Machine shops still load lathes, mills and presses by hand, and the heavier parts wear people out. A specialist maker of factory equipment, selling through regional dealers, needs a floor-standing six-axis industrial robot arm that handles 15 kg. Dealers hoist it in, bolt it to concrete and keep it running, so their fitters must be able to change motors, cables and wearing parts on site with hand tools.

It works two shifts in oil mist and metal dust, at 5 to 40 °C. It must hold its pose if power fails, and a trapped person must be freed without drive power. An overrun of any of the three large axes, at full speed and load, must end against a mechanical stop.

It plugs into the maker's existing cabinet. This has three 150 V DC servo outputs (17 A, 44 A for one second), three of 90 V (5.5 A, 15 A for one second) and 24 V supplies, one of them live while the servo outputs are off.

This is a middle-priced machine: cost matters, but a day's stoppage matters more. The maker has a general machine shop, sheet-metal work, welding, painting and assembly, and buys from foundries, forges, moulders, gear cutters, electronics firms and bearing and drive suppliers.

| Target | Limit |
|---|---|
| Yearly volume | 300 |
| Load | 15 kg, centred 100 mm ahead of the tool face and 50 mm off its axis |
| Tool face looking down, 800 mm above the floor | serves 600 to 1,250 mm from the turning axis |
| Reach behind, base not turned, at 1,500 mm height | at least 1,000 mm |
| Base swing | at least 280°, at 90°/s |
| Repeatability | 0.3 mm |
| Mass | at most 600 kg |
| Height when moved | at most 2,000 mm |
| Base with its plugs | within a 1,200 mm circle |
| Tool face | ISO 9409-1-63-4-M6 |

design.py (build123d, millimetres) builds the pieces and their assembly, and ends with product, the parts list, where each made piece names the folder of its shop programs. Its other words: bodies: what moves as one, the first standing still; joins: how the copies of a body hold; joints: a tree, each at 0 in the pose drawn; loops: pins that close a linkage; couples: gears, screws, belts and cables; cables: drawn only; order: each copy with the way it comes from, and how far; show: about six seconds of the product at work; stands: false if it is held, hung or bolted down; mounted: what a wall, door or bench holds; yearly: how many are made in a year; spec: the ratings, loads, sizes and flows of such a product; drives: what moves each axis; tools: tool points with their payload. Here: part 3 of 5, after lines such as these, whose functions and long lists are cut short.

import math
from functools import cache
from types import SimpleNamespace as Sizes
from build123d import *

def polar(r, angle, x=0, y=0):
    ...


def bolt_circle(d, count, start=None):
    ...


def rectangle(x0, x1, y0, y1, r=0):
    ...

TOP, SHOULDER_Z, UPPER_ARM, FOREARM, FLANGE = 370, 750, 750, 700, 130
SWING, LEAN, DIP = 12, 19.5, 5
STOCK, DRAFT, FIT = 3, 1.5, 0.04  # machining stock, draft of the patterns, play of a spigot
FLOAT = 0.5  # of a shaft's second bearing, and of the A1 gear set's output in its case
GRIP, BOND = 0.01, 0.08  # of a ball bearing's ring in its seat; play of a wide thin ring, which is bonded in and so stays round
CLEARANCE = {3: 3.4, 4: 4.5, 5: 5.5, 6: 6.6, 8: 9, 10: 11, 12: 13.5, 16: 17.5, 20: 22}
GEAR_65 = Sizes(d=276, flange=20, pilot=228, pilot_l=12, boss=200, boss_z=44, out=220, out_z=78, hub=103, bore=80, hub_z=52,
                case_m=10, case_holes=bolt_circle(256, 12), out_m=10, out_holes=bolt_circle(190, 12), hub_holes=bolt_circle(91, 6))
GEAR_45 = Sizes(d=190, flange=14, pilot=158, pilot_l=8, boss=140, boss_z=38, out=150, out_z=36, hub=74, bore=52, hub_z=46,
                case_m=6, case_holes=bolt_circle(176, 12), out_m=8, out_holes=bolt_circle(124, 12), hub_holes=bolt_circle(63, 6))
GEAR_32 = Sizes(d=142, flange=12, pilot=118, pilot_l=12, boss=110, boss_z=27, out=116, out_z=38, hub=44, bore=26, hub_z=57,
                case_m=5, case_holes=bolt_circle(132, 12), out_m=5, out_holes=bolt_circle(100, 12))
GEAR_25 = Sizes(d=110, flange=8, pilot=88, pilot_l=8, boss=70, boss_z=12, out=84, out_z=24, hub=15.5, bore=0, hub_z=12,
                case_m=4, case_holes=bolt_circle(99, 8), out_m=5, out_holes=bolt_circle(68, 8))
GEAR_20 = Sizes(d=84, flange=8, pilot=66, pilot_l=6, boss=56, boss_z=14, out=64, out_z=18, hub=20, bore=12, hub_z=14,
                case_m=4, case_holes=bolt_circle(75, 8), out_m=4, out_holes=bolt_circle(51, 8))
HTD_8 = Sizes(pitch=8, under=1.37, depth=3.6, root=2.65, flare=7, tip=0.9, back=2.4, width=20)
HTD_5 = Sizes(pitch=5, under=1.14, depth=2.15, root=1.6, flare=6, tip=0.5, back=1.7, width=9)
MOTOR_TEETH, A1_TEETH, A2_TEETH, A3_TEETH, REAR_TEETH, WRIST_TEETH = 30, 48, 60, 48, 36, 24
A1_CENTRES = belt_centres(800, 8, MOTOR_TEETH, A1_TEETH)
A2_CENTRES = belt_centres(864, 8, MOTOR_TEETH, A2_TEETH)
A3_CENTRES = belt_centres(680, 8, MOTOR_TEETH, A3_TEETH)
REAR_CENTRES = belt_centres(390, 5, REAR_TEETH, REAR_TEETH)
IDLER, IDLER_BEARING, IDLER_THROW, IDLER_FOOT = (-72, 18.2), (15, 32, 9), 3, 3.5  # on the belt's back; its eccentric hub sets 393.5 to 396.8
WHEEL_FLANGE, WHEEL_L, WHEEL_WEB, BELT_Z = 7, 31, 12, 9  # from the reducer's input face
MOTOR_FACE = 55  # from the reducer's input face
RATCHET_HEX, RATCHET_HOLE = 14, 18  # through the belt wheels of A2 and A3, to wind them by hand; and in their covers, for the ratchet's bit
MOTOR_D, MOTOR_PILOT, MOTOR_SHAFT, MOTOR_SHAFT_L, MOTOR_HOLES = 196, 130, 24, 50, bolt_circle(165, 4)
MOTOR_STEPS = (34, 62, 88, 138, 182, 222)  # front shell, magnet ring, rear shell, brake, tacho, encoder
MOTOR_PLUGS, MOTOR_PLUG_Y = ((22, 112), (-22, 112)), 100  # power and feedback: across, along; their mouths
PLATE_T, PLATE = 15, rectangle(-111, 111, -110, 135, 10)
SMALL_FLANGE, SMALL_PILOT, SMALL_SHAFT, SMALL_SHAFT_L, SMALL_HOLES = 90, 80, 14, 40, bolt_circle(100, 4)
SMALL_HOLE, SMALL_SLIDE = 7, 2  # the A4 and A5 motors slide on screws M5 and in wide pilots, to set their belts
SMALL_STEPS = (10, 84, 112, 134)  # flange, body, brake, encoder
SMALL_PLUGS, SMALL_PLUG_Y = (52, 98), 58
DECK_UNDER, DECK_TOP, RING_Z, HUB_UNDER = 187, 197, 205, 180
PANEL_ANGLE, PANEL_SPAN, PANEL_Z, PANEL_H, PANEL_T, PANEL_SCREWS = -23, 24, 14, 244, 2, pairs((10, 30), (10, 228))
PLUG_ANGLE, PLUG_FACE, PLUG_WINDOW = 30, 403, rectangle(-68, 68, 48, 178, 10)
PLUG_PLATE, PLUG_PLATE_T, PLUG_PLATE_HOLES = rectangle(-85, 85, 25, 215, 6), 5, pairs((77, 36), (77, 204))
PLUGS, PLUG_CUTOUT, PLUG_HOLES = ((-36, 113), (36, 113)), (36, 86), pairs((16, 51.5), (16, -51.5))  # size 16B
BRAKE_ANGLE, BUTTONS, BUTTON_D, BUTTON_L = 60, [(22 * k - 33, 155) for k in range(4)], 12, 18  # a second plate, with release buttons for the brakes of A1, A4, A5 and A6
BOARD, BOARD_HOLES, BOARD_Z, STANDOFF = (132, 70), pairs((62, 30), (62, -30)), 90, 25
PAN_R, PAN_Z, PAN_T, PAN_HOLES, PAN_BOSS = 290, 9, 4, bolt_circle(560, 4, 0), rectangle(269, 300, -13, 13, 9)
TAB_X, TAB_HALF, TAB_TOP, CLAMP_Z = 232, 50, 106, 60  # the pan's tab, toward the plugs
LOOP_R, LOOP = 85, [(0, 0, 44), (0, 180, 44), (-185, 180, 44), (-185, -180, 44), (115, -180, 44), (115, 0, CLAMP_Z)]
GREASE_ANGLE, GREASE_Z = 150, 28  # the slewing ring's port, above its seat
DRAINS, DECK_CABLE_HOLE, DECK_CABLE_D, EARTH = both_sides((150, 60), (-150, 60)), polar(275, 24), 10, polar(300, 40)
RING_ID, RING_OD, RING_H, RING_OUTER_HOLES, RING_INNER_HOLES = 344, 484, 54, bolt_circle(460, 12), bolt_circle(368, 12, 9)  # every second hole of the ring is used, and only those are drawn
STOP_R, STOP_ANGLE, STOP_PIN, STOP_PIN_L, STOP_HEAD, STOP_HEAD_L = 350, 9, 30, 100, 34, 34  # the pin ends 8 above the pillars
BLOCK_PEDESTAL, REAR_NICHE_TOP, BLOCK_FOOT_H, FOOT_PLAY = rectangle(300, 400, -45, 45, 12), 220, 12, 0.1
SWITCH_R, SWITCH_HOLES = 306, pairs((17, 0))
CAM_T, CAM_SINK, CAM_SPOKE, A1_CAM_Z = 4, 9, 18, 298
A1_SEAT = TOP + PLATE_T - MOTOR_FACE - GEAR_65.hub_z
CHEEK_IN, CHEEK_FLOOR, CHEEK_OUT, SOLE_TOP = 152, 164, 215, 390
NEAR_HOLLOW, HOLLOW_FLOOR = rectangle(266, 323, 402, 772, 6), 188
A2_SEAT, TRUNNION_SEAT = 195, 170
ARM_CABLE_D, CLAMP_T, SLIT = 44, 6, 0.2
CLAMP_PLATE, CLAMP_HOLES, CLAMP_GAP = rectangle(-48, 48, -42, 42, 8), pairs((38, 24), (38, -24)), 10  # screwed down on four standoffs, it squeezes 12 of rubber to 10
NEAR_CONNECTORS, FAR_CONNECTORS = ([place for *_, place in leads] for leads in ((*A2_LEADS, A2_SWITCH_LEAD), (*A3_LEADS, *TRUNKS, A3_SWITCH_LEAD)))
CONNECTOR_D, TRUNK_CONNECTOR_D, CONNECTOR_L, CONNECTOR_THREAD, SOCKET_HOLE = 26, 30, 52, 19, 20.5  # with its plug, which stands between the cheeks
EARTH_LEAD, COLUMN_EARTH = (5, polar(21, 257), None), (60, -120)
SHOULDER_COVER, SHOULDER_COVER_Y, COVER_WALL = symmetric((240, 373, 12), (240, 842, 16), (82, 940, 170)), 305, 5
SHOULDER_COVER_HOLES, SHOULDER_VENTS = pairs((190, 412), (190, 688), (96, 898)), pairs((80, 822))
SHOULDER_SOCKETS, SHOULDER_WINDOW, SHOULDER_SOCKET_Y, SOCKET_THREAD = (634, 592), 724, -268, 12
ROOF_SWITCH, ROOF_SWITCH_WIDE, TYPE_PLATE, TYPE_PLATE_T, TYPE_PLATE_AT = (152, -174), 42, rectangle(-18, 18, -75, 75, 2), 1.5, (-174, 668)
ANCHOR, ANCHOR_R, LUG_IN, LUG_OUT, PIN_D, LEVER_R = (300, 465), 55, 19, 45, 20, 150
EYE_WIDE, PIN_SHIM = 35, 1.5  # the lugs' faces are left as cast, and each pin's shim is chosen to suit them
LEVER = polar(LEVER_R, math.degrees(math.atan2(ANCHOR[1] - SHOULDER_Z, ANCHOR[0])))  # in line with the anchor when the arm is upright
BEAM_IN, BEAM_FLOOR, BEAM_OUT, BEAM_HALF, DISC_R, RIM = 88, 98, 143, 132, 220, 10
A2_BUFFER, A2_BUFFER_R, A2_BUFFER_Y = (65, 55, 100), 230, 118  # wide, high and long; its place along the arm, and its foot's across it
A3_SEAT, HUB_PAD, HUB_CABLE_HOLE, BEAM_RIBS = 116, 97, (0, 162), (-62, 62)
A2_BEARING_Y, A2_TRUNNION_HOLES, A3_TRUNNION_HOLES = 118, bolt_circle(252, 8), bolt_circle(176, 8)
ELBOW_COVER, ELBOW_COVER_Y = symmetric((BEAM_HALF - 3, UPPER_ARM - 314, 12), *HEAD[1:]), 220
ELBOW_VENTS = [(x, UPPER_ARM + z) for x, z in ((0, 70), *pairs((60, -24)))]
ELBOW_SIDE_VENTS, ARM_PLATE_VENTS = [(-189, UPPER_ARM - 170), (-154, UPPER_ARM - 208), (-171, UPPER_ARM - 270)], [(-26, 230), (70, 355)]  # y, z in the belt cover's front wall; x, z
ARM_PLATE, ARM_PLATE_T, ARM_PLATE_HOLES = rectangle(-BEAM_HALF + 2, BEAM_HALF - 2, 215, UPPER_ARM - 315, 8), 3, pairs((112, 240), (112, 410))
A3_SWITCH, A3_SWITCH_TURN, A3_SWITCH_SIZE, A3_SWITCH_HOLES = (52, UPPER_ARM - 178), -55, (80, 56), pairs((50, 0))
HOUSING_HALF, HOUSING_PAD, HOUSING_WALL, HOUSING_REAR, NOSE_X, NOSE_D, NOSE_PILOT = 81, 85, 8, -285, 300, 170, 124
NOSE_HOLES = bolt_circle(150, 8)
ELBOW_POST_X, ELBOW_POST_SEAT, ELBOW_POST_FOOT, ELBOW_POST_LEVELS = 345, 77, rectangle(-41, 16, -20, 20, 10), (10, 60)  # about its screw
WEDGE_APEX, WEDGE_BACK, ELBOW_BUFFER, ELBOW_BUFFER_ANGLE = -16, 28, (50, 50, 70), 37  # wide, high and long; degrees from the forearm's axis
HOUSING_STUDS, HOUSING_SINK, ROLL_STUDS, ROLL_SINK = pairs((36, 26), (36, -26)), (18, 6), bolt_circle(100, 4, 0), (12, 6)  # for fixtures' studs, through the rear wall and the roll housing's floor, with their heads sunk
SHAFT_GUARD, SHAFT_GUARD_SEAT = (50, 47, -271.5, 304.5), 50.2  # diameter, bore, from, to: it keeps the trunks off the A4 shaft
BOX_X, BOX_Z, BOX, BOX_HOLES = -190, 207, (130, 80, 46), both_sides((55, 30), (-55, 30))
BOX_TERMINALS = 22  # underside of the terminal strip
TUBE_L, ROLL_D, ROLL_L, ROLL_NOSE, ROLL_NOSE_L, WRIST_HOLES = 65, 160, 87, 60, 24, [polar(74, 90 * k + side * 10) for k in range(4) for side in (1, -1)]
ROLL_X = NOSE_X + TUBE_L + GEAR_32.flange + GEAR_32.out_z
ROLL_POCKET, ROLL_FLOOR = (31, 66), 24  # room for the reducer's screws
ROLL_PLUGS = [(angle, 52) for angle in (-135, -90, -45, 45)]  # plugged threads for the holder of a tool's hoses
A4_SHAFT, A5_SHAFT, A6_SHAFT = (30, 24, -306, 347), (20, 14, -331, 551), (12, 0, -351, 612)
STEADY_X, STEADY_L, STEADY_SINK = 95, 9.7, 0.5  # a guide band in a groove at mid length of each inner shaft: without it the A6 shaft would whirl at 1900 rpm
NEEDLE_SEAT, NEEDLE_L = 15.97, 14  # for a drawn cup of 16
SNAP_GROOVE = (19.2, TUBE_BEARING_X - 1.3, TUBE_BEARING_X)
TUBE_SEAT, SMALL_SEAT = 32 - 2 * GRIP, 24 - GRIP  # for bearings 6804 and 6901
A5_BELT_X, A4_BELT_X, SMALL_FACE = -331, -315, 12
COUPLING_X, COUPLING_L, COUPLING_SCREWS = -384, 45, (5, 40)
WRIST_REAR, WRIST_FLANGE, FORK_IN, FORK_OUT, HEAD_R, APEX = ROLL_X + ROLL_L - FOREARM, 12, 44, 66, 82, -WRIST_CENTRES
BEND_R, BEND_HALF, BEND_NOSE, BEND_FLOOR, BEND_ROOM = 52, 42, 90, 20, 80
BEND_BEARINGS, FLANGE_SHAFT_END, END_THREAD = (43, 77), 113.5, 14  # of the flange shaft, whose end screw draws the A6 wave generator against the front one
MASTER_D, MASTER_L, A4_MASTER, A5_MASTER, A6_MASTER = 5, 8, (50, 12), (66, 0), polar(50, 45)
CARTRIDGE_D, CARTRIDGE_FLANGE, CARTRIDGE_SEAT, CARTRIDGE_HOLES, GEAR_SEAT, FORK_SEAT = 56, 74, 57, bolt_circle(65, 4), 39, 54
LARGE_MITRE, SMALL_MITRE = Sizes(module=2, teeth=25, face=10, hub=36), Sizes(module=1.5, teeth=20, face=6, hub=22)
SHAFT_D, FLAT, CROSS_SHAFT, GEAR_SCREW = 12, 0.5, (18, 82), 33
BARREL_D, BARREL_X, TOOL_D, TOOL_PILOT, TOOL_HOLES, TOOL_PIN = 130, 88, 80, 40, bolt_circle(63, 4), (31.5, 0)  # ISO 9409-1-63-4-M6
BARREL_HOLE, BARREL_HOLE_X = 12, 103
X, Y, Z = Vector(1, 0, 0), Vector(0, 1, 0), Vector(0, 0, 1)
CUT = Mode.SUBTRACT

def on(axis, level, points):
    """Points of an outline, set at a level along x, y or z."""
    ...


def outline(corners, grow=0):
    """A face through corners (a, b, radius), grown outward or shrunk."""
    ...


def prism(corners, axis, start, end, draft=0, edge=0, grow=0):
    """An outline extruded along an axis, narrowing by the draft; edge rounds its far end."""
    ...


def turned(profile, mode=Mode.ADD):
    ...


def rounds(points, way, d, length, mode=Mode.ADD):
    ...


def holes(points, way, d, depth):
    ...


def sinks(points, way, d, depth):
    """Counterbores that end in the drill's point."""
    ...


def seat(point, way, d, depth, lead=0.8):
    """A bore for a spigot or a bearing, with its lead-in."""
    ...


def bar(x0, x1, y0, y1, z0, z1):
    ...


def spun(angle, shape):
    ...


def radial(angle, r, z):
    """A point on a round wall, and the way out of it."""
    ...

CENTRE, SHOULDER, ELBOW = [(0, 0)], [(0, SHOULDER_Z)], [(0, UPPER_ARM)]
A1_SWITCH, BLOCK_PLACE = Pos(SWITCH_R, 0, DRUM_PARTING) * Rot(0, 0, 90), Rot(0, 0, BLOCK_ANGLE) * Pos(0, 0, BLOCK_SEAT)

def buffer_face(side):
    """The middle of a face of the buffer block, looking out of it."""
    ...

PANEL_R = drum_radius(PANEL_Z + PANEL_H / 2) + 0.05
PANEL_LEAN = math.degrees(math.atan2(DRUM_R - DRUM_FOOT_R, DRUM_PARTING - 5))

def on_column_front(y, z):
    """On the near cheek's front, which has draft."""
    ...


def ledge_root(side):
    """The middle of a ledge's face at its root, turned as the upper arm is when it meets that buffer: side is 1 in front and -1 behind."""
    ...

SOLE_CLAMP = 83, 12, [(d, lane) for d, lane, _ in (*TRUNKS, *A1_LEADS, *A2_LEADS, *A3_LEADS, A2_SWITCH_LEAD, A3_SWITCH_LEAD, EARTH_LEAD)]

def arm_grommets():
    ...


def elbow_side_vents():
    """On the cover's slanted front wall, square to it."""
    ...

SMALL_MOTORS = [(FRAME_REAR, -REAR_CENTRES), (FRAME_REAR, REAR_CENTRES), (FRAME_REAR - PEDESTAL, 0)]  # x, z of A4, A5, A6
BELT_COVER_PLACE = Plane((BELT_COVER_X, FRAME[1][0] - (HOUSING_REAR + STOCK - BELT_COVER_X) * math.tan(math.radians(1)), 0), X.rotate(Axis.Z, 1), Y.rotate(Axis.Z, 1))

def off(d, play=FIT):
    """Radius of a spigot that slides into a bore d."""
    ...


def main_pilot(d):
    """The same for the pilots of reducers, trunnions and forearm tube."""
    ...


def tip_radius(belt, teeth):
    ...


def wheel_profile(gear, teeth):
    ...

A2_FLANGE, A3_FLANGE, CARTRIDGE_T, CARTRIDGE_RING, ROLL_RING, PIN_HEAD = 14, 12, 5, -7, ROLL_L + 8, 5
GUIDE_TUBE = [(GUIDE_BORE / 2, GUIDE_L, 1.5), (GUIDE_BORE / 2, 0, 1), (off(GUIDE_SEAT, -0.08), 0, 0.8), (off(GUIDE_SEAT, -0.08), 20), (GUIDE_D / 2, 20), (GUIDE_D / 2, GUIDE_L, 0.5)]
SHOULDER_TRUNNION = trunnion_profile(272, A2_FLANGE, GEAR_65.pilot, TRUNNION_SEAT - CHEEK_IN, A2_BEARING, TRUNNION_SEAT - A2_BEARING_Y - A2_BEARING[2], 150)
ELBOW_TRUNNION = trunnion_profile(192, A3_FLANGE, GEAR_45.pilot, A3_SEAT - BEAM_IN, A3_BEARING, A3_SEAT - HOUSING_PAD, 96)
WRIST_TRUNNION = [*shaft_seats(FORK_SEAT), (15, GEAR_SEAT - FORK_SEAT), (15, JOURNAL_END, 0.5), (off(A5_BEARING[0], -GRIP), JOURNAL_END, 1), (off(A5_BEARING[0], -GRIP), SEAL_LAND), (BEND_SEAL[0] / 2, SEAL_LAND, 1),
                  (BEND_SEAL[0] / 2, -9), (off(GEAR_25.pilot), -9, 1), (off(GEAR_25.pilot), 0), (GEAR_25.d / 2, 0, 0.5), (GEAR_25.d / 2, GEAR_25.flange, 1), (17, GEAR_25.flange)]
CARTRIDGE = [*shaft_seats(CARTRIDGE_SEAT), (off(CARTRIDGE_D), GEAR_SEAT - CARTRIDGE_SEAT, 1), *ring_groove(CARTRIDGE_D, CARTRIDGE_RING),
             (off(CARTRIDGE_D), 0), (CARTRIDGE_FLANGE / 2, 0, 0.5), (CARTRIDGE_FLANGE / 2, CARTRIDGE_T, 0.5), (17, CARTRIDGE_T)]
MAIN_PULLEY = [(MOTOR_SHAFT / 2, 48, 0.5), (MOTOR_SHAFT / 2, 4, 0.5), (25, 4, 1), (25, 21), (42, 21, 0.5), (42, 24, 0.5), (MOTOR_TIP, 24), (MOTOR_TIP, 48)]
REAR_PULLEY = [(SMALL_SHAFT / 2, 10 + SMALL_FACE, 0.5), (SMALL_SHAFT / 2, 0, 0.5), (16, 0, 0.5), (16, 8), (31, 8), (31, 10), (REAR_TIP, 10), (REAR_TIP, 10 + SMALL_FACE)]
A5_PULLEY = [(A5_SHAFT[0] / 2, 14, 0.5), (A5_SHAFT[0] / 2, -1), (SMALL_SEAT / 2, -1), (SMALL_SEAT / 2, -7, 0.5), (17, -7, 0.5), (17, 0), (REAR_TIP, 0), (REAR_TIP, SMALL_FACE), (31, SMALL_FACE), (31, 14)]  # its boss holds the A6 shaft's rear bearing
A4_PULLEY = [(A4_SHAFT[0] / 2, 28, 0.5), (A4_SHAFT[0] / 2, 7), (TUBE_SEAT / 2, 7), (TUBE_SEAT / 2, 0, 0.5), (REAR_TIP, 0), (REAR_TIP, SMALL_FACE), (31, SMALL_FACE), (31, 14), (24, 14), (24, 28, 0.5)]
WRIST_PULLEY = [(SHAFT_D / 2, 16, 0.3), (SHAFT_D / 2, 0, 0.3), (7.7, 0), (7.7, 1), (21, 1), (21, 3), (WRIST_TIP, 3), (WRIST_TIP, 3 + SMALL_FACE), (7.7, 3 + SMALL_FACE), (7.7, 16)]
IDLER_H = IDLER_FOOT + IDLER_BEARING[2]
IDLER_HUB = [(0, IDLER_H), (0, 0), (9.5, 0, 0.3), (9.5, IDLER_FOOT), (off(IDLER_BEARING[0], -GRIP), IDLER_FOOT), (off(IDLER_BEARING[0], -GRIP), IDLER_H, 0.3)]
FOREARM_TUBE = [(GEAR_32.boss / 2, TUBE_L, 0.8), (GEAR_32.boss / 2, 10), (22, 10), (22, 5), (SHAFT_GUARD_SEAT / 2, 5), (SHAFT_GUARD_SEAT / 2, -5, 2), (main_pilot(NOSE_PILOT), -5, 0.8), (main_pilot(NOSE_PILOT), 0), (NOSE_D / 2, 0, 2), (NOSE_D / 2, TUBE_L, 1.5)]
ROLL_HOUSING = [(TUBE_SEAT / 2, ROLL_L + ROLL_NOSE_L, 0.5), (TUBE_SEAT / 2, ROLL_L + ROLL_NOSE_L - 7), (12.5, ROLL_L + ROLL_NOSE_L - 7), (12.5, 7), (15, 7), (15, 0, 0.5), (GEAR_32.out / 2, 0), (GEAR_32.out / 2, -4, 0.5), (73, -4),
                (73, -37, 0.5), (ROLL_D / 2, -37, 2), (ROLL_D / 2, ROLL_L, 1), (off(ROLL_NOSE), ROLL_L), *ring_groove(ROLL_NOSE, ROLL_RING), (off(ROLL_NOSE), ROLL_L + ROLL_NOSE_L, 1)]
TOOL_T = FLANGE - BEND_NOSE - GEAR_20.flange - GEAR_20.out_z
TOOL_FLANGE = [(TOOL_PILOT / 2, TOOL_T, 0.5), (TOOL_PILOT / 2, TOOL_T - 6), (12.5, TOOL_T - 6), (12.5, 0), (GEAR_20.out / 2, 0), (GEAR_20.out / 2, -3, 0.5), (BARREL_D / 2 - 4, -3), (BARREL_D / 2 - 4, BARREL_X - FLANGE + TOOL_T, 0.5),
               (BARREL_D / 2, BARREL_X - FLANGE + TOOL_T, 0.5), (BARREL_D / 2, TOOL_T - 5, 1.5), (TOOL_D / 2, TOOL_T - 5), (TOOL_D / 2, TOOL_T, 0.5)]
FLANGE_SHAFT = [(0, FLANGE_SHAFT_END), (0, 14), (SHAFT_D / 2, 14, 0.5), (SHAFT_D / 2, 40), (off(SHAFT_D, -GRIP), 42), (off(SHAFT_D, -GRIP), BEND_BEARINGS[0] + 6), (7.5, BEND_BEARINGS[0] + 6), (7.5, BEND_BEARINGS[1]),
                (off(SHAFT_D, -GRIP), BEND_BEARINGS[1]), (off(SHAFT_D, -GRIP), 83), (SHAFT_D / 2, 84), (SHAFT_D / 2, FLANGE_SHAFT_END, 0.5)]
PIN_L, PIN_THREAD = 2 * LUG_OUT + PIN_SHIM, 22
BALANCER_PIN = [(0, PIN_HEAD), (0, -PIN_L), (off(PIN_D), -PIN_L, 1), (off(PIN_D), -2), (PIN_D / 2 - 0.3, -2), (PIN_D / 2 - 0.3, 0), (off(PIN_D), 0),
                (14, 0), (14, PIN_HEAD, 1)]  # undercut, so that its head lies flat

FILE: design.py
STOP_PIN_PROFILE = [(0, STOP_HEAD_L - 0.5), (0, -STOP_PIN_L), (off(STOP_PIN, 0.1), -STOP_PIN_L, 1), (off(STOP_PIN, 0.1), -2), (STOP_PIN / 2 - 0.3, -2), (STOP_PIN / 2 - 0.3, 0), (off(STOP_PIN, 0.1), 0),
                    (off(STOP_HEAD, 0.2), 0), (off(STOP_HEAD, 0.2), STOP_HEAD_L - 0.5, 1)]  # its head is shut in by the stop block
MAIN_KEY, SMALL_KEY = (8, 15), (5, 9)  # DIN 6885: width, and top from the axis
SHAFT_KEY, TUBE_KEY = (4, 7.5, 4, 10), (5, 11.1, 3, 8)  # the same, with height and length, for shafts of 12 and for the A5 shaft
MAIN_PULLEY_SCREW, REAR_PULLEY_SCREW, A5_PULLEY_SCREW, A4_PULLEY_SCREW, WRIST_PULLEY_SCREW, A4_INPUT_SCREW = 12, 4, 6, 21.5, 9, 43
A4_FLATS, FLANGE_FLATS = [(-300, -287), (327, 341)], [(86, FLANGE_SHAFT_END)]
# The middles of the keys along each shaft; each hub's set screw bears on its key
CROSS_KEYS, A5_INPUT_KEY = (GEAR_SCREW, FORK_OUT + 8), FORK_OUT + 8 - FORK_SEAT
A5_KEYS, A6_KEYS = (A5_BELT_X + A5_PULLEY_SCREW, FOREARM + APEX - GEAR_SCREW - 1), (COUPLING_X + COUPLING_SCREWS[1], FOREARM + APEX + GEAR_SCREW)
# Grooves: diameter, from, to
A5_GROOVES, A6_GROOVES = ([(d - 2 * STEADY_SINK, STEADY_X, STEADY_X + STEADY_L), *more] for d, more in ((A5_SHAFT[0], [SNAP_GROOVE]), (A6_SHAFT[0], [])))


def groove_side(belt, teeth, off_wall=0):
    """One side of the groove at +x, or a path beside it: its bottom, both ends of its flank, and where the tip's rounding meets the rim."""
    rim, along = tip_radius(belt, teeth), Vector(polar(1, belt.flare))
    across, centre = Z.cross(along), Vector(rim - belt.depth + belt.root, 0)
    beside = centre + across * (belt.root + belt.tip)
    flank = math.sqrt((rim - belt.tip) ** 2 - beside.dot(across) ** 2) - beside.dot(along)
    low = centre + across * (belt.root - off_wall)
    return centre - X * (belt.root - off_wall), low, low + along * flank, (beside + along * flank).normalized() * (rim + off_wall)


def belt_teeth(belt, teeth, start, end):
    bottom, low, high, rim = groove_side(belt, teeth)
    with BuildSketch() as groove:
        with BuildLine():
            RadiusArc(bottom, low, belt.root)
            Line(low, high)
            RadiusArc(high, rim, -belt.tip)
            Polyline(rim, rim + X, (rim.X + 1, 0))
            mirror(about=Plane.XZ)
        make_face()
    extrude([Pos(0, 0, start) * spun(360 * k / teeth, groove.face()) for k in range(teeth)], end - start, dir=Z, mode=CUT)


def keyway(key, start, end):
    add(bar(0, key[1] + 0.3, -key[0] / 2, key[0] / 2, start, end), mode=CUT)


def shaft_key(key, z=0, rise=0):
    """A parallel key with round ends, at +x of its shaft; with a rise it cuts its seat."""
    wide, top, high, length = key
    with BuildSketch(Plane((top - high, 0, z), Z, X)) as shape:
        SlotOverall(length, wide)
    return Solid.extrude(shape.sketch.face(), X * (high + rise))


def keyseats(key, middles):
    add([shaft_key(key, z, 1) for z in middles], mode=CUT)


def flats(d, spans):
    add([bar(d / 2 - FLAT, d, -d, d, *span) for span in spans], mode=CUT)


def make_guide_tube():
    with BuildPart() as tube:
        turned(GUIDE_TUBE)
    return tube.part


def make_shoulder_trunnion():
    with BuildPart() as trunnion:
        turned(SHOULDER_TRUNNION)
        holes(on("z", 0, A2_TRUNNION_HOLES), Z, CLEARANCE[8], A2_FLANGE)
    return trunnion.part


def make_elbow_trunnion():
    with BuildPart() as trunnion:
        turned(ELBOW_TRUNNION)
        holes(on("z", 0, A3_TRUNNION_HOLES), Z, CLEARANCE[6], A3_FLANGE)
    return trunnion.part


def make_wrist_trunnion():
    with BuildPart() as trunnion:
        turned(WRIST_TRUNNION)
        holes(on("z", 0, GEAR_25.case_holes), Z, CLEARANCE[4], GEAR_25.flange)
    return trunnion.part


def make_bearing_cartridge():
    with BuildPart() as cartridge:
        turned(CARTRIDGE)
        holes(on("z", 0, CARTRIDGE_HOLES), Z, CLEARANCE[4], CARTRIDGE_T)
    return cartridge.part


def belt_wheel(gear, teeth, by_hand=False):
    with BuildPart() as wheel:
        turned(wheel_profile(gear, teeth))
        if by_hand:  # a closed web, with a hexagon for the ratchet
            rounds([(0, 0, 0)], Z, gear.bore - 4, WHEEL_WEB)
            add(prism([(*polar(RATCHET_HEX / math.sqrt(3), 60 * k), 0) for k in range(6)], "z", 0, WHEEL_WEB), mode=CUT)
        belt_teeth(HTD_8, teeth, WHEEL_FLANGE, WHEEL_L)
        holes(on("z", 0, gear.hub_holes), Z, CLEARANCE[5], WHEEL_WEB)
    return wheel.part


def make_a1_belt_wheel():
    return belt_wheel(GEAR_65, A1_TEETH)


def make_a2_belt_wheel():
    return belt_wheel(GEAR_65, A2_TEETH, True)


def make_a3_belt_wheel():
    return belt_wheel(GEAR_45, A3_TEETH, True)


def make_main_motor_pulley():
    with BuildPart() as pulley:
        turned(MAIN_PULLEY)
        belt_teeth(HTD_8, MOTOR_TEETH, 24, 48)
        keyway(MAIN_KEY, 4, 48)
        holes([(0, 0, MAIN_PULLEY_SCREW)], X, 6, 26)
    return pulley.part


def make_wrist_motor_pulley():
    with BuildPart() as pulley:
        turned(REAR_PULLEY)
        belt_teeth(HTD_5, REAR_TEETH, 10, 10 + SMALL_FACE)
        keyway(SMALL_KEY, 0, 10 + SMALL_FACE)
        holes([(0, 0, REAR_PULLEY_SCREW)], X, 4, 17)
    return pulley.part


def make_a4_shaft_pulley():
    with BuildPart() as pulley:
        turned(A4_PULLEY)
        belt_teeth(HTD_5, REAR_TEETH, 0, SMALL_FACE)
        holes([(0, 0, A4_PULLEY_SCREW)], X, 6, 25)
    return pulley.part


def make_a5_shaft_pulley():
    with BuildPart() as pulley:
        turned(A5_PULLEY)
        belt_teeth(HTD_5, REAR_TEETH, 0, SMALL_FACE)
        keyway(TUBE_KEY, -1, 14)
        holes([(0, 0, A5_PULLEY_SCREW)], X, 4, 29)
    return pulley.part


def make_wrist_pulley():
    with BuildPart() as pulley:
        turned(WRIST_PULLEY)
        belt_teeth(HTD_5, WRIST_TEETH, 3, 3 + SMALL_FACE)
        keyway(SHAFT_KEY, 0, 16)
        holes([(0, 0, WRIST_PULLEY_SCREW)], X, 4, 19)
    return pulley.part


def make_idler_hub():
    """A tommy bar in the small hole turns it about its screw."""
    with BuildPart() as hub:
        turned(IDLER_HUB)
        holes([(-IDLER_THROW, 0, 0)], Z, 5.3, IDLER_H)
        holes([(4, 0, 0)], Z, 3, IDLER_H)
    return hub.part


def make_stop_pin():
    with BuildPart() as pin:
        turned(STOP_PIN_PROFILE)
    return pin.part


def wedge_face(side):
    """The middle of a face of the elbow's stop post, looking out of it."""
    along = Vector(polar(1, side * (90 - ELBOW_BUFFER_ANGLE)))
    return Plane(X * WEDGE_APEX + along * (ELBOW_BUFFER[0] / 2) + Z * (sum(ELBOW_POST_LEVELS) / 2), along, Vector(polar(1, side * (180 - ELBOW_BUFFER_ANGLE))))


def wedge_outline():
    x, y = polar(ELBOW_BUFFER[0], 90 - ELBOW_BUFFER_ANGLE, WEDGE_APEX)
    back = y - (WEDGE_BACK - x) * math.tan(math.radians(ELBOW_BUFFER_ANGLE))
    return [(WEDGE_APEX, 0, 0), (x, -y, 0), (WEDGE_BACK, -back, 4), (WEDGE_BACK, back, 4), (x, y, 0)]


def make_elbow_stop_post():
    low, high = ELBOW_POST_LEVELS
    with BuildPart() as post:
        extrude(outline(ELBOW_POST_FOOT, -FOOT_PLAY), low)
        add(prism(wedge_outline(), "z", low, high))
        holes([(0, 0, 0)], Z, CLEARANCE[16], high)
    return post.part


SHAFT_LEAD = 0.5


def drive_shaft(d, bore, start, end, grooves=()):
    """Ground shafting, its bore drawn to H9, with a lead-in at each end."""
    # The middle shaft's front is reamed for the inner one's needle bearing
    r, depth = NEEDLE_SEAT / 2, NEEDLE_L + 0.5
    front = [(r, end, SHAFT_LEAD), (r, end - depth), (bore / 2, end - depth - 0.5)] if 0 < bore < NEEDLE_SEAT else [(bore / 2, end, SHAFT_LEAD)]
    inside = [*front, (bore / 2, start, SHAFT_LEAD)] if bore else [(0, end), (0, start)]
    turned([*inside, (d / 2, start, SHAFT_LEAD), *(corner for root, a, b in grooves for corner in ((d / 2, a), (root / 2, a), (root / 2, b), (d / 2, b))), (d / 2, end, SHAFT_LEAD)])


def make_a4_drive_shaft():
    with BuildPart() as shaft:
        drive_shaft(*A4_SHAFT)
        flats(A4_SHAFT[0], A4_FLATS)
    return shaft.part


def make_a5_drive_shaft():
    with BuildPart() as shaft:
        drive_shaft(*A5_SHAFT, A5_GROOVES)
        keyseats(TUBE_KEY, A5_KEYS)
    return shaft.part


def make_a6_drive_shaft():
    with BuildPart() as shaft:
        drive_shaft(*A6_SHAFT, A6_GROOVES)
        keyseats(SHAFT_KEY, A6_KEYS)
    return shaft.part


def make_cross_shaft():
    with BuildPart() as shaft:
        drive_shaft(SHAFT_D, 0, *CROSS_SHAFT)
        keyseats(SHAFT_KEY, CROSS_KEYS)
    return shaft.part


def make_flange_shaft():
    with BuildPart() as shaft:
        turned(FLANGE_SHAFT)
        flats(SHAFT_D, FLANGE_FLATS)
        keyseats(SHAFT_KEY, [GEAR_SCREW])
        holes([(0, 0, FLANGE_SHAFT_END)], -Z, 5, END_THREAD)
    return shaft.part


def make_shaft_guard():
    d, bore, start, end = SHAFT_GUARD
    with BuildPart() as tube:
        rounds([(0, 0, start)], Z, d, end - start)
        holes([(0, 0, start)], Z, bore, end - start)
    return tube.part


def make_balancer_pin():
    with BuildPart() as pin:
        turned(BALANCER_PIN)
        holes([(0, 0, -PIN_L)], Z, 12, PIN_THREAD)
    return pin.part


ELBOW_POST_PLANE = Plane((ELBOW_POST_SEAT, 0, ELBOW_POST_X - NOSE_X), Z, X)

def make_forearm_tube():
    with BuildPart() as tube:
        turned(FOREARM_TUBE)
        add(ELBOW_POST_PLANE * prism(ELBOW_POST_FOOT, "z", 0, ELBOW_POST_LEVELS[0]), mode=CUT)  # seat of the stop post
        holes([ELBOW_POST_PLANE.origin], -X, 16, 24)
        holes(on("z", 0, NOSE_HOLES), Z, CLEARANCE[8], TUBE_L)
        holes(on("z", TUBE_L, NOSE_HOLES), -Z, 14, 9)
        holes(on("z", TUBE_L, GEAR_32.case_holes), -Z, 5, 15)
        holes([(0, -NOSE_D / 2, A4_MASTER[0])], Y, MASTER_D, MASTER_L)
    return tube.part


def roll_plugs():
    return [radial(angle - 90, ROLL_D / 2, z) for angle, z in ROLL_PLUGS]


def make_roll_housing():
    with BuildPart() as housing:
        turned(ROLL_HOUSING)
        turned([(r, z) for r, z, _ in rectangle(*ROLL_POCKET, ROLL_FLOOR, ROLL_L)], CUT)
        holes(on("z", 0, GEAR_32.out_holes), Z, CLEARANCE[5], ROLL_FLOOR)
        holes(on("z", 0, ROLL_STUDS), Z, 7, ROLL_FLOOR)
        sinks(on("z", ROLL_FLOOR, ROLL_STUDS), -Z, *ROLL_SINK)
        holes(on("z", ROLL_L, WRIST_HOLES), -Z, 6, 16)
        for point, out in roll_plugs():
            holes([point], -out, 12, 16)
        holes([(0, -ROLL_D / 2, A4_MASTER[1])], Y, MASTER_D, MASTER_L)
    return housing.part


def make_tool_flange():
    with BuildPart() as flange:
        turned(TOOL_FLANGE)
        holes(on("z", TOOL_T, [*TOOL_HOLES, TOOL_PIN]), -Z, 6, TOOL_T + 3)
        holes(on("z", 0, GEAR_20.out_holes), Z, CLEARANCE[4], TOOL_T)
        holes(on("z", TOOL_T, GEAR_20.out_holes), -Z, 8, 5)
        holes(on("z", TOOL_T, [A6_MASTER]), -Z, MASTER_D, TOOL_T + 3)
        holes([(-BARREL_D / 2, 0, BARREL_HOLE_X - FLANGE + TOOL_T)], X, BARREL_HOLE, 6)
    return flange.part


def make_brake_board():
    with BuildPart() as board:
        extrude(outline(rectangle(-BOARD[0] / 2, BOARD[0] / 2, -BOARD[1] / 2, BOARD[1] / 2)), 1.6)
        holes(on("z", 0, BOARD_HOLES), Z, 3.2, 1.6)
    return board.part


# ---- Bought parts
def revolved(profile):
    with BuildPart() as part:
        turned(profile)
    return part.part


def ring(inside, outside, start, end):
    return revolved([(r, z) for r, z, _ in rectangle(inside / 2, outside / 2, start, end)])


def screw(profile, key, top, depth):
    with BuildPart() as part:
        turned(profile)
        add(prism([(*polar(key / math.sqrt(3), 60 * k), 0) for k in range(6)], "z", top, top - depth), mode=CUT)
    return part.part


@cache
def cap_screw(m, length):
    head, key = {3: (5.5, 2.5), 4: (7, 3), 5: (8.5, 4), 6: (10, 5), 8: (13, 6), 10: (16, 8), 12: (18, 10), 16: (24, 14)}[m]
    return screw([(0, -length), (m / 2, -length, 0.5), (m / 2, 0), (head / 2, 0), (head / 2, m, m / 10), (0, m)], key, m, 0.55 * m)


@cache
def button_screw(length):
    return screw([(0, -length), (3, -length, 0.5), (3, 0), (5.25, 0), (5.25, 0.6), (4.3, 2.1), (2.6, 3.3), (0, 3.3)], 4, 3.3, 2.1)


@cache
def sunk_screw(m, length):
    return screw([(0, -length), (m / 2, -length, 0.5), (m / 2, -0.62 * m), (1.12 * m, 0), (0, 0)], 0.625 * m, 0, 0.4 * m)


@cache
def set_screw(m, length):
    return screw([(0, -length), (m / 2, -length, 0.5), (m / 2, 0), (0, 0)], m / 2, 0, 0.39 * length)


def dowel(d, length):
    return revolved([(0, 0), (d / 2, 0, d / 10), (d / 2, length, d / 10), (0, length)])


@cache
def bearing(bore, outside, width):
    """Inner and outer ring."""
    split = bore + 0.317 * (outside - bore)
    return ring(bore, split, 0, width), ring(split + 0.1, outside, 0, width)


def o_ring(bore):
    with BuildPart() as seal:
        Torus(bore / 2 + 1, 1)
    return seal.part


def slewing_ring():
    """Inner and outer race."""
    with BuildPart() as inner:
        turned([(RING_ID / 2, 2), (206.5, 2), (206.5, 20), (214, 28), (206.5, 36), (206.5, RING_H + 2), (RING_ID / 2, RING_H + 2)])
        holes(on("z", RING_H + 2, RING_INNER_HOLES), -Z, 12, 28)
    with BuildPart() as outer:
        turned([(207.5, 0), (off(RING_OD), 0), (off(RING_OD), RING_H), (207.5, RING_H), (207.5, 35.05), (214.1, 28), (207.5, 20.95)])
        holes(on("z", 0, RING_OUTER_HOLES), Z, CLEARANCE[12], RING_H)
        point, out = radial(GREASE_ANGLE, RING_OD / 2, GREASE_Z)
        holes([point], -out, 6, 9)
    return inner.part, outer.part


def grease_nipple():
    """On an extension that reaches out through the drum."""
    with BuildPart() as nipple:
        turned([(0, -6), (3, -6, 0.5), (3, 0), (4, 0), (4, 153), (2.5, 153), (2.2, 158), (3.25, 160), (2, 163), (0, 163)])
        add(prism([(*polar(5.2, 60 * k), 0) for k in range(6)], "z", 150, 155))
    return nipple.part


@cache
def reducer(size, bare=False):
    """Case, output and input of a strain wave unit. A bare one has no output bearing, and its output floats in the case."""
    g = {65: GEAR_65, 45: GEAR_45, 32: GEAR_32, 25: GEAR_25, 20: GEAR_20}[size]
    hub, neck = g.hub / 2, g.pilot / 2 - 8
    if bare:
        race, journal = [(neck + FLOAT, 3.05), (neck + FLOAT, -g.pilot_l)], [(neck, -g.pilot_l - 2 * FLOAT), (neck, -2 * FLOAT)]
    else:
        race, journal = [(neck + 0.05, 3.05), (neck + 0.05, -2.05), (neck - 3.95, -2.05), (neck - 3.95, -g.pilot_l)], [(neck - 4, -g.pilot_l - 0.5), (neck - 4, -2), (neck, -2), (neck, 0)]
    bore = 10 if size == 25 else hub + (FLOAT if bare else 0.05)
    with BuildPart() as case:
        turned([(main_pilot(g.pilot), -g.pilot_l, 0.5), (main_pilot(g.pilot), 0), (g.d / 2, 0), (g.d / 2, g.flange), (off(g.boss), g.flange), (off(g.boss), g.boss_z, 0.5), (hub + 0.05, g.boss_z), (hub + 0.05, 3.05), *race])
        holes(on("z", 0, g.case_holes), Z, CLEARANCE[g.case_m], g.flange)
        if size == 25:  # seat of the input's outer bearing
            seat((0, 0, g.boss_z), -Z, SMALL_SEAT, 6, 0.5)
            holes([(0, 0, 0)], Z, 2 * bore, g.boss_z)
    with BuildPart() as output:
        turned([(bore, -g.out_z), (main_pilot(g.out), -g.out_z, 0.5), (main_pilot(g.out), journal[0][1]), *journal, (bore, journal[-1][1])])
        holes(on("z", -g.out_z, g.out_holes), Z, g.out_m, output_thread(g))
    with BuildPart() as wave:
        low, high = (-g.out_z, g.boss_z - 6) if size == 25 else (2 - g.out_z, g.hub_z)
        turned([(g.bore / 2, low), (hub, low), (hub, 0.05), (neck - 2, 0.05), (neck - 2, 3), (hub, 3), (hub, high), (g.bore / 2, high)])
        if size > 40:
            holes(on("z", g.hub_z, g.hub_holes), -Z, 5, 12)
        elif size == 32:  # socket for the outer drive shaft
            holes([(0, 0, g.hub_z)], -Z, A4_SHAFT[0], 27)
            holes([(0, 0, A4_INPUT_SCREW)], X, 6, hub + 1)
        elif size == 25:  # a shaft with a journal on each side, and an end for a pulley
            drive_shaft(SHAFT_D, 0, low - 6, g.hub_z + 16)
            keyseats((SHAFT_KEY[0] - 2 * GRIP, *SHAFT_KEY[1:]), [A5_INPUT_KEY])
        else:  # a flat in the bore takes the flange shaft, and a nose bears on its bearing's inner ring
            add([bar(SHAFT_D / 2 - FLAT, 7, -4, 4, low, g.hub_z - 3), ring(g.bore, 15.4, high, high + 1)])
    return case.part, output.part, wave.part


def output_thread(g):
    return min(2.4 * g.out_m, g.out_z - g.pilot_l - 1.5)


def keyed_shaft(d, length, key, start):
    rounds([(0, 0, 0)], -Z, d, length)
    add(bar(0, key[1], -key[0] / 2, key[0] / 2, -start, -length + 1))


def main_motor():
    """Front shell, magnet ring, rear shell, brake with tacho and encoder, armature; the flange's face is z = 0."""
    front, magnets, rear, brake, tacho, encoder = MOTOR_STEPS
    r = MOTOR_D / 2
    with BuildPart() as shell:
        turned([(15.05, -3.5), (off(MOTOR_PILOT), -3.5, 0.5), (off(MOTOR_PILOT), 0), (r - 4, 0), (r - 4, 10), (r, 14), (r, front), (15.05, front)])
        holes(on("z", 0, MOTOR_HOLES), Z, 8, 18)
    with BuildPart() as tail:
        turned([(15.05, rear), (64, rear), (64, brake, 4), (52, brake), (52, tacho, 5), (33, tacho), (33, encoder, 4), (0, encoder), (0, tacho + 10), (15.05, tacho + 10)])
        rounds([(x, 50, z) for x, z in MOTOR_PLUGS], Y, 26, MOTOR_PLUG_Y - 62)
        rounds([(x, 50, z) for x, z in MOTOR_PLUGS], Y, 18, MOTOR_PLUG_Y - 50)
        rounds(on("z", tacho, bolt_circle(84, 4)), Z, 8, 3)
    with BuildPart() as armature:
        turned([(0, -4), (15, -4), (15, front + 0.05), (22, front + 0.05), (22, 44), (r - 14, 44), (r - 14, 52), (22, 52), (22, magnets - 0.05), (15, magnets - 0.05), (15, tacho + 8), (0, tacho + 8)])
        keyed_shaft(MOTOR_SHAFT, MOTOR_SHAFT_L, MAIN_KEY, 5)
    return shell.part, ring(MOTOR_D - 26, MOTOR_D + 2, front, magnets), revolved([(15.05, magnets), (r, magnets), (r, rear, 12), (15.05, rear)]), tail.part, armature.part


def wrist_motor():
    """Stator, brake with encoder, armature."""
    flange, body, brake, encoder = SMALL_STEPS
    half = SMALL_FLANGE / 2
    with BuildPart() as stator:
        add(prism(rectangle(-half, half, -half, half, 6), "z", 0, flange))
        turned([(0, -3), (off(SMALL_PILOT), -3, 0.5), (off(SMALL_PILOT), 1), (44, 1), (44, body, 2), (0, body)])
        turned([(0, -3), (8.55, -3), (8.55, 15.95), (27, 15.95), (27, body - 9.95), (8.55, body - 9.95), (8.55, body), (0, body)], CUT)
        holes(on("z", 0, SMALL_HOLES), Z, SMALL_HOLE, flange)
        add(bar(40, SMALL_PLUG_Y + 8, -9, 12, SMALL_PLUGS[0] - 10, SMALL_PLUGS[0] + 10))
    with BuildPart() as tail:
        turned([(8.55, body), (42, body), (42, brake, 3), (32, brake), (32, encoder, 3), (0, encoder), (0, brake + 6), (8.55, brake + 6)])
        add(bar(38, SMALL_PLUG_Y + 8, -9, 12, SMALL_PLUGS[1] - 10, SMALL_PLUGS[1] + 10))
    with BuildPart() as armature:
        turned([(0, -2), (8.5, -2), (8.5, 16), (26.5, 16), (26.5, body - 10), (8.5, body - 10), (8.5, brake + 4), (0, brake + 4)])
        keyed_shaft(SMALL_SHAFT, SMALL_SHAFT_L, SMALL_KEY, 3)
    return stator.part, tail.part, armature.part


def toothed_belt(belt, first, second, centres, idler=None):
    """The belt's back, round a wheel at the origin and one at -y; an idler (x, y, radius) presses its span at -x inward."""
    wheels = [(0, 0, tip_radius(belt, first)), *([(*idler[:2], -idler[2] - belt.back - 0.01)] if idler else []), (0, -centres, tip_radius(belt, second))]

    def loop(lift):
        spans = []
        for (x, y, r), (u, v, s) in zip(wheels, wheels[1:] + wheels[:1]):
            angle = math.degrees(math.atan2(v - y, u - x) - math.acos((r - s) / math.hypot(u - x, v - y)))
            spans.append((Vector(polar(r + lift, angle, x, y)), Vector(polar(s + lift, angle, u, v))))
        return Face(Wire([edge for (a, b), (c, _) in zip(spans, spans[1:] + spans[:1]) for edge in (Edge.make_line(a, b), Edge.make_tangent_arc(b, b - a, c))]))

    with BuildPart() as band:
        extrude(loop(belt.back), belt.width, dir=Z)
        extrude(loop(0.01), belt.width, dir=Z, mode=CUT)
    return band.part


def mitre_gear(gear, bore, key):
    """The cones' apex is the origin, and a tooth gap lies at +x."""
    m, cone, root2 = gear.module, gear.module * gear.teeth / math.sqrt(2), math.sqrt(2)
    toe = 1 - gear.face / cone

    def at(height, share=1):
        return share * (cone + height) / root2, share * (cone - height) / root2

    def flank(height, side):
        pressure, rolled = math.radians(20), math.acos(min(cone * math.cos(math.radians(20)) / (cone + height), 1))
        angle = root2 * ((math.pi * m / 4 + 0.05) / cone - math.tan(pressure) + pressure + math.tan(rolled) - rolled)
        r, z = at(height)
        point = Vector(r * math.cos(angle), side * r * math.sin(angle), z)
        return point * (cone * root2 / (point.X + point.Z))

    heights = [m * k for k in (-1.25, -0.6, 0, 0.6, 1.2)]
    gap = [flank(h, 1) for h in heights] + [flank(h, -1) for h in reversed(heights)]
    cutter = Solid.make_loft([Wire.make_polygon([p * share for p in gap]) for share in (toe - 0.1, 1.1)], ruled=True)
    with BuildPart() as wheel:
        turned([(bore / 2, at(-1.8 * m, toe)[1]), at(-1.8 * m, toe), at(m, toe), at(m), at(-2.2 * m), (gear.hub / 2, at(-2.2 * m)[1]), (gear.hub / 2, GEAR_SEAT - 1), (bore / 2 + 1.7, GEAR_SEAT - 1), (bore / 2 + 1.7, GEAR_SEAT), (bore / 2, GEAR_SEAT)])
        add([spun(360 * k / gear.teeth, cutter) for k in range(gear.teeth)], mode=CUT)
        keyway(key, 0, GEAR_SEAT)
        holes([(0, 0, GEAR_SCREW)], X, 4, gear.hub / 2 + 1)
    return wheel.part


def balancer_eye(z):
    rounds([(0, -EYE_WIDE / 2, z)], Y, 40, EYE_WIDE)
    holes([(0, -EYE_WIDE / 2, z)], Y, PIN_D, EYE_WIDE)


def balancer():
    """Barrel and rod, each along +z from its eye."""
    with BuildPart() as barrel:
        turned([(0, 14), (13, 14), (13, 57), (32, 57, 3), (32, 233, 3), (16, 233), (16, 239, 1), (11.05, 239), (11.05, 227), (27.05, 227), (27.05, 63), (0, 63)])
        balancer_eye(0)
    with BuildPart() as rod:
        turned([(0, 14), (11, 14), (11, 184), (27, 184), (27, 198), (0, 198)])
        balancer_eye(0)
    return barrel.part, rod.part


def eye_bolt():
    with BuildPart() as eye:
        turned([(0, -30), (10, -30, 1), (10, 0), (20, 0), (20, 5), (12, 15), (0, 15)])
        with Locations((0, 0, 36)):
            Torus(28, 7.5, rotation=(90, 0, 0))
    return eye.part


def bellows_coupling():
    with BuildPart() as coupling:
        turned([(SHAFT_D / 2, COUPLING_L, 0.5), (SHAFT_D / 2, COUPLING_L - 10), (11, COUPLING_L - 10), (11, 10), (SMALL_SHAFT / 2, 10), (SMALL_SHAFT / 2, 0, 0.5), (16, 0, 0.5), (16, COUPLING_L, 0.5)])
        keyway(SMALL_KEY, 0, 10)
        keyway(SHAFT_KEY, COUPLING_L - 10, COUPLING_L)
        holes([(0, 0, z) for z in COUPLING_SCREWS], X, 4, 17)
    return coupling.part


def earth_lug():
    with BuildPart() as lug:
        rounds([(0, 0, 0)], Z, 12, 1)
        add(bar(0, 12, -3, 3, 0, 1))
        rounds([(10, 0, 3.2)], X, 6, 9)
        holes([(0, 0, 0)], Z, 6.4, 1)
    return lug.part


def block_switch(length, wide, spread):
    with BuildPart() as switch:
        add(prism(rectangle(-length / 2, length / 2, -wide / 2, wide / 2, 3), "z", 0, 27, edge=2))
        holes(on("z", 0, [(x * spread, y) for x, y in SWITCH_HOLES]), Z, CLEARANCE[5], 27)
        holes(on("z", 22, [(x * spread, y) for x, y in SWITCH_HOLES]), Z, 10, 5)
    return switch.part


def flush_switch():
    a, b = A3_SWITCH_SIZE
    with BuildPart() as switch:
        add([prism(rectangle(-a / 2, a / 2, -b / 2, b / 2, 10), "z", 0, -9.5, grow=-0.5), prism(rectangle(-58, 58, -16, 16, 6), "z", 0, 6)])
        holes(on("z", 0, A3_SWITCH_HOLES), Z, CLEARANCE[5], 6)
    return switch.part


def heavy_plug():
    """Bulkhead housing, insert, hood and its two locking levers. The hood has a top entry M25, so the cable leaves level, clear of the floor."""
    with BuildPart() as plug:
        add([prism(rectangle(-21, 21, -57, 57, 4), "z", 0, 5), prism(rectangle(-20, 20, -45, 45, 6), "z", 5, 70, 1, 8), prism(rectangle(-17, 17, -42, 42, 3), "z", 0, -15)])
        rounds([(0, 0, 60)], Z, 30, 30)
        add([prism(rectangle(-24, 24, 16, 30, 5), "y", y, y + 8) for y in (-38, 30)])
        holes(on("z", 0, PLUG_HOLES), Z, CLEARANCE[4], 5)
    return plug.part


def angle_socket():
    with BuildPart() as socket:
        add(prism(rectangle(-13, 13, -13, 13, 4), "z", 0, 24, edge=3))
        rounds([(0, 0, 0)], -Z, 20, SOCKET_THREAD)
        rounds([(0, 0, 13)], X, 18, 34)
    return socket.part


def cheek_connector(d=CONNECTOR_D):
    """A panel socket with its plug on."""
    return revolved([(0, -CONNECTOR_THREAD), (10, -CONNECTOR_THREAD, 1), (10, 0), (d / 2, 0), (d / 2, CONNECTOR_L - 12), (9, CONNECTOR_L), (0, CONNECTOR_L)])


def buffer(wide, high, length):
    return bar(-wide / 2, wide / 2, -high / 2, high / 2, 0, length)


def thin_nut(thread, corners, thick):
    with BuildPart() as nut:
        add(prism([(*polar(corners / 2, 60 * k + 30), 0) for k in range(6)], "z", 0, thick))
        holes([(0, 0, 0)], Z, thread, thick)
    return nut.part


def push_button():
    """Its cap lies sunk in a collar."""
    return revolved([(0, -BUTTON_L), (BUTTON_D / 2, -BUTTON_L, 0.5), (BUTTON_D / 2, 0), (8.75, 0), (8.75, 6, 0.5), (6, 6), (6, 4), (0, 4)])


def grommet(hole, lead, wall=10.5):
    """It grips its cable, and its lip snaps out behind the wall; drawn without its slit"""
    r = hole / 2
    return revolved([(lead / 2, -wall - 3), (r - 0.5, -wall - 3), (r + 0.8, -wall - 0.5), (r + 0.8, -wall), (r, -wall), (r, 0), (r + 3, 0), (r + 3, 3, 1), (lead / 2, 3)])


def blanking_plug(hole=18):
    r = hole / 2
    return revolved([(0, -6), (r, -6), (r, 0), (r + 3, 0), (r + 3, 2.5, 1.5), (0, 2.5)])


def plate_seal(corners, start, end):
    """Between a motor plate's edge and the outline round it."""
    with BuildPart() as seal:
        add(prism(corners, "z", start, end))
        add(prism(PLATE, "z", start, end), mode=CUT)
    return seal.part


BOX_GLANDS = [(y, 23) for y in range(-30, 31, 12)]


def junction_box():
    a, b, h = BOX
    with BuildPart() as box:
        add(prism(rectangle(-a / 2, a / 2, -b / 2, b / 2, 6), "z", 0, h, edge=3))
        add(bar(-46, 46, 4 - b / 2, b / 2 - 4, 4, h - 12), mode=CUT)
        add(bar(-40, 40, -10, 10, BOX_TERMINALS, h - 10))
        holes([(0, 0, 0)], Z, ARM_CABLE_D, 4)
        holes(on("z", 0, BOX_HOLES), Z, CLEARANCE[5], h)
        holes(on("z", 12, BOX_HOLES), Z, 10, h)
        rounds(on("x", -a / 2, BOX_GLANDS), -X, 11, 10)
    return box.part


# ---- Where everything stands
def frame(origin, z_dir, x_dir=None):
    return (Plane(origin, x_dir, z_dir) if x_dir else Plane(origin, z_dir=z_dir)).location


ON_BASE = Rot(0, 0, -SWING)
ON_ARM = Pos(0, 0, SHOULDER_Z) * Rot(0, -LEAN, 0)
ON_FOREARM = ON_ARM * Pos(0, 0, UPPER_ARM) * Rot(0, LEAN + DIP, 0)
ON_WRIST = ON_FOREARM * Pos(FOREARM, 0, 0)
FLIP = Rot(180, 0, 0)


def near(y, z=0, x=0):
    return frame((x, -y, z), -Y, X)


def far(y, z=0, x=0):
    return frame((x, y, z), Y, X)


def ahead(x, z=0):
    return ON_FOREARM * frame((x, 0, z), X, Y)


def astern(x, z=0):
    return ON_FOREARM * frame((x, 0, z), -X, Y)


def pattern(place, points, z=0, turn=Location()):
    return [place * Pos(x, y, z) * turn for x, y in points]


def facing(side, y, points, place=Location()):
    return [place * frame((x, side * y, z), Y * side) for x, z in points]


def main_drive(seat, gear, centres, teeth, turn=0):
    plate = seat * Pos(0, -centres, gear.hub_z + MOTOR_FACE)
    return Sizes(seat=seat, gear=gear, centres=centres, teeth=teeth, wheel=seat * Pos(0, 0, gear.hub_z), belt=seat * Pos(0, 0, gear.hub_z + BELT_Z),
                 plate=plate, motor=plate * Rot(0, 0, turn), pulley=plate * Rot(0, 0, turn) * FLIP)


A1 = main_drive(frame((0, 0, A1_SEAT), Z, -Y), GEAR_65, A1_CENTRES, A1_TEETH)
A2 = main_drive(near(A2_SEAT, SHOULDER_Z), GEAR_65, A2_CENTRES, A2_TEETH)
A3 = main_drive(ON_ARM * near(A3_SEAT, UPPER_ARM), GEAR_45, A3_CENTRES, A3_TEETH, 180)
MAIN_DRIVES = {"A1": A1, "A2": A2, "A3": A3}
A1_OUTPUT, A2_OUTPUT, A3_OUTPUT = ON_BASE * A1.seat, ON_ARM * near(A2_SEAT), ON_FOREARM * near(A3_SEAT)
A4_SEAT, A5_SEAT, A6_SEAT = astern(ROLL_X - GEAR_32.out_z), ON_WRIST * near(FORK_SEAT), astern(FOREARM + BEND_NOSE + GEAR_20.flange)

AT_RING, AT_GUIDE = Pos(0, 0, RING_Z), Pos(0, 0, HUB_UNDER)
AT_PLUGS, AT_BRAKES = (ON_BASE * Rot(0, 0, angle) * frame((PLUG_FACE, 0, 0), X, Y) for angle in (PLUG_ANGLE, BRAKE_ANGLE))
AT_BOARD = AT_BRAKES * Pos(0, BOARD_Z, PLUG_PLATE_T - STANDOFF) * FLIP
AT_PAN, AT_SOLE_COVER = ON_BASE * Rot(0, 0, PLUG_ANGLE) * Pos(0, 0, PAN_Z), Pos(0, 0, SOLE_TOP)
AT_NIPPLE = ON_BASE * AT_RING * frame(*radial(GREASE_ANGLE, off(RING_OD), GREASE_Z))
AT_PANEL = ON_BASE * Rot(0, 0, PANEL_ANGLE) * Pos(PANEL_R, 0, PANEL_Z + PANEL_H / 2) * Rot(0, PANEL_LEAN, 0)
AT_TYPE_PLATE = on_column_front(*TYPE_PLATE_AT)
AT_SHOULDER_TRUNNION, AT_ELBOW_TRUNNION, AT_WRIST_TRUNNION = far(TRUNNION_SEAT, SHOULDER_Z), ON_ARM * far(A3_SEAT, UPPER_ARM), ON_WRIST * far(FORK_SEAT)
AT_CARTRIDGES = [ON_WRIST * side(CARTRIDGE_SEAT, 0, APEX) for side in (near, far)]
AT_BOX, AT_TOOL = ON_FOREARM * Pos(BOX_X, 0, BOX_Z), ahead(FOREARM + FLANGE - TOOL_T)

AT_EARTHS = [ON_BASE * frame((*EARTH, DECK_UNDER), -Z, Vector(polar(1, PLUG_ANGLE - 90))), frame((*COLUMN_EARTH, SOLE_TOP), Z, -X)]
AT_A2_BUFFERS = [ledge_root(side) * Rot(0, 0, -side * DRAFT) * frame((0, HOLLOW_FLOOR - A2_BUFFER_Y, 0), X * -side, Z) for side in (1, -1)]
AT_ELBOW_POST, AT_BLOCK = ahead(NOSE_X) * ELBOW_POST_PLANE.location, ON_BASE * BLOCK_PLACE
AT_A1_BUFFERS, AT_ELBOW_BUFFERS = ([at * face(side).location for side in (1, -1)] for at, face in ((AT_BLOCK, buffer_face), (AT_ELBOW_POST, wedge_face)))
AT_CAMS = {"A1": Pos(0, 0, A1_CAM_Z) * FLIP, "A2": ON_ARM * near(BEAM_OUT), "A3": ON_FOREARM * far(HOUSING_HALF)}
AT_CONNECTORS = [*facing(1, -CHEEK_IN, NEAR_CONNECTORS), *facing(-1, -CHEEK_IN, FAR_CONNECTORS)]  # A2 power, feedback and switch; A3 power and feedback, two trunks, A3 switch
AT_GROMMETS = [ON_ARM * frame(point, out) for point, out in arm_grommets()]
END_WASHER, AT_END_WASHER = (5.3, 15, 0, 1.2), ahead(FOREARM + FLANGE_SHAFT_END + FLOAT)
AT_BELT_COVER = ON_FOREARM * BELT_COVER_PLACE.location
# Two in the shoulder cover, six in the elbow's belt cover, and two in each arm plate
AT_VENT_FILTERS = [*facing(-1, SHOULDER_COVER_Y, SHOULDER_VENTS), *facing(-1, ELBOW_COVER_Y, ELBOW_VENTS, ON_ARM), *(ON_ARM * frame(point, elbow_side_vents()[1]) for point in elbow_side_vents()[0]),
                   *(at for side in (-1, 1) for at in facing(side, BEAM_OUT + ARM_PLATE_T, ARM_PLATE_VENTS, ON_ARM))]
AT_RATCHET_PLUGS = [*facing(-1, SHOULDER_COVER_Y, SHOULDER), *facing(-1, ELBOW_COVER_Y, ELBOW, ON_ARM)]


def round_the_loop(lane):
    """A cable's corners and their radii from the axis to the pan's clamp, and its place in the bundle there."""
    points = [Vector(0, 0, HUB_UNDER), *((AT_PAN * Pos(x, y, z - PAN_Z)).position for x, y, z in (*LOOP, (TAB_X, 0, CLAMP_Z)))]
    aside, corners = Vector(lane), []
    for before, point, after in zip(points, points[1:], points[2:]):
        come, go = (point - before).normalized(), (after - point).normalized()
        pivot, angle = come.cross(go).normalized(), come.get_angle(go)
        inward = aside.dot(pivot.cross(come))
        corners.append((*(point + aside - come * inward * math.tan(math.radians(angle) / 2)), LOOP_R - inward))
        aside = aside.rotate(Axis((0, 0, 0), pivot), angle)
    return corners, aside


# The harness is clamped on the sole cover and on the pan's tab
CLAMP_SEATS, CLAMP_SQUEEZE = [AT_SOLE_COVER, AT_PAN * frame((TAB_X, 0, CLAMP_Z - PAN_Z), X, Y)], (SOLE_CLAMP[1] - CLAMP_GAP) / 2
AT_CLAMP_PLATES = [at * Pos(0, 0, PAN_T + CLAMP_GAP) for at in CLAMP_SEATS]
AT_HARNESS_CLAMPS = [AT_SOLE_COVER * Pos(0, 0, PAN_T - CLAMP_SQUEEZE), frame((AT_CLAMP_PLATES[1] * Pos(0, 0, CLAMP_SQUEEZE)).position, -Plane(AT_PLUGS).z_dir, round_the_loop((1, 0))[1])]

# The balancer's two eyes, each looking at the other
ANCHOR_EYE, LEVER_EYE = Vector(ANCHOR[0], 0, ANCHOR[1]), (ON_ARM * Pos(LEVER[0], 0, LEVER[1])).position
AT_BARREL, AT_ROD = (frame(a, b - a, Y.cross(b - a)) for a, b in ((ANCHOR_EYE, LEVER_EYE), (LEVER_EYE, ANCHOR_EYE)))
AT_PINS = [far(LUG_OUT + PIN_SHIM, ANCHOR[1], ANCHOR[0]), ON_ARM * far(LUG_OUT + PIN_SHIM, LEVER[1], LEVER[0])]

# Shafts of the wrist, with z along each from its gears' apex and the keys at +x. A gear's mate is turned by half a tooth where its count is even
HALF_TOOTH = Rot(0, 0, 180 / SMALL_MITRE.teeth)
A5_CROSS, A6_CROSS, BEND_CROSS = ON_WRIST * near(0, 0, APEX) * Rot(0, 0, 180), ON_WRIST * far(0, 0, APEX) * HALF_TOOTH, ON_WRIST * far(0) * HALF_TOOTH
CROSS_SHAFTS = [A5_CROSS, A6_CROSS, BEND_CROSS]
LARGE_MITRES, SMALL_MITRES = [astern(FOREARM + APEX), A5_CROSS], [ahead(FOREARM + APEX), A6_CROSS, BEND_CROSS, ahead(FOREARM)]
AT_REAR_PULLEYS = [ahead(A4_BELT_X - 10, -REAR_CENTRES), ahead(A5_BELT_X - 10, REAR_CENTRES)]
AT_WRIST_PULLEYS = [A5_CROSS * Pos(0, 0, FORK_OUT), ON_WRIST * near(CROSS_SHAFT[1]) * FLIP, A6_CROSS * Pos(0, 0, FORK_OUT), BEND_CROSS * Pos(0, 0, CROSS_SHAFT[1]) * FLIP]
AT_SMALL_MOTORS = [astern(x, z) for x, z in SMALL_MOTORS]
AT_IDLERS = [ON_WRIST * side(FORK_OUT) * Pos(*IDLER) for side in (near, far)]
SMALL_BEARINGS = [ahead(FOREARM + APEX + GEAR_SEAT), *(shaft * Pos(0, 0, y) for shaft in CROSS_SHAFTS for y in (GEAR_SEAT, FORK_OUT - 6)), *(ahead(FOREARM + x) for x in BEND_BEARINGS),
                  ahead(A5_BELT_X - 7), *(A5_SEAT * Pos(0, 0, z - 6) for z in (-GEAR_25.out_z, GEAR_25.boss_z))]
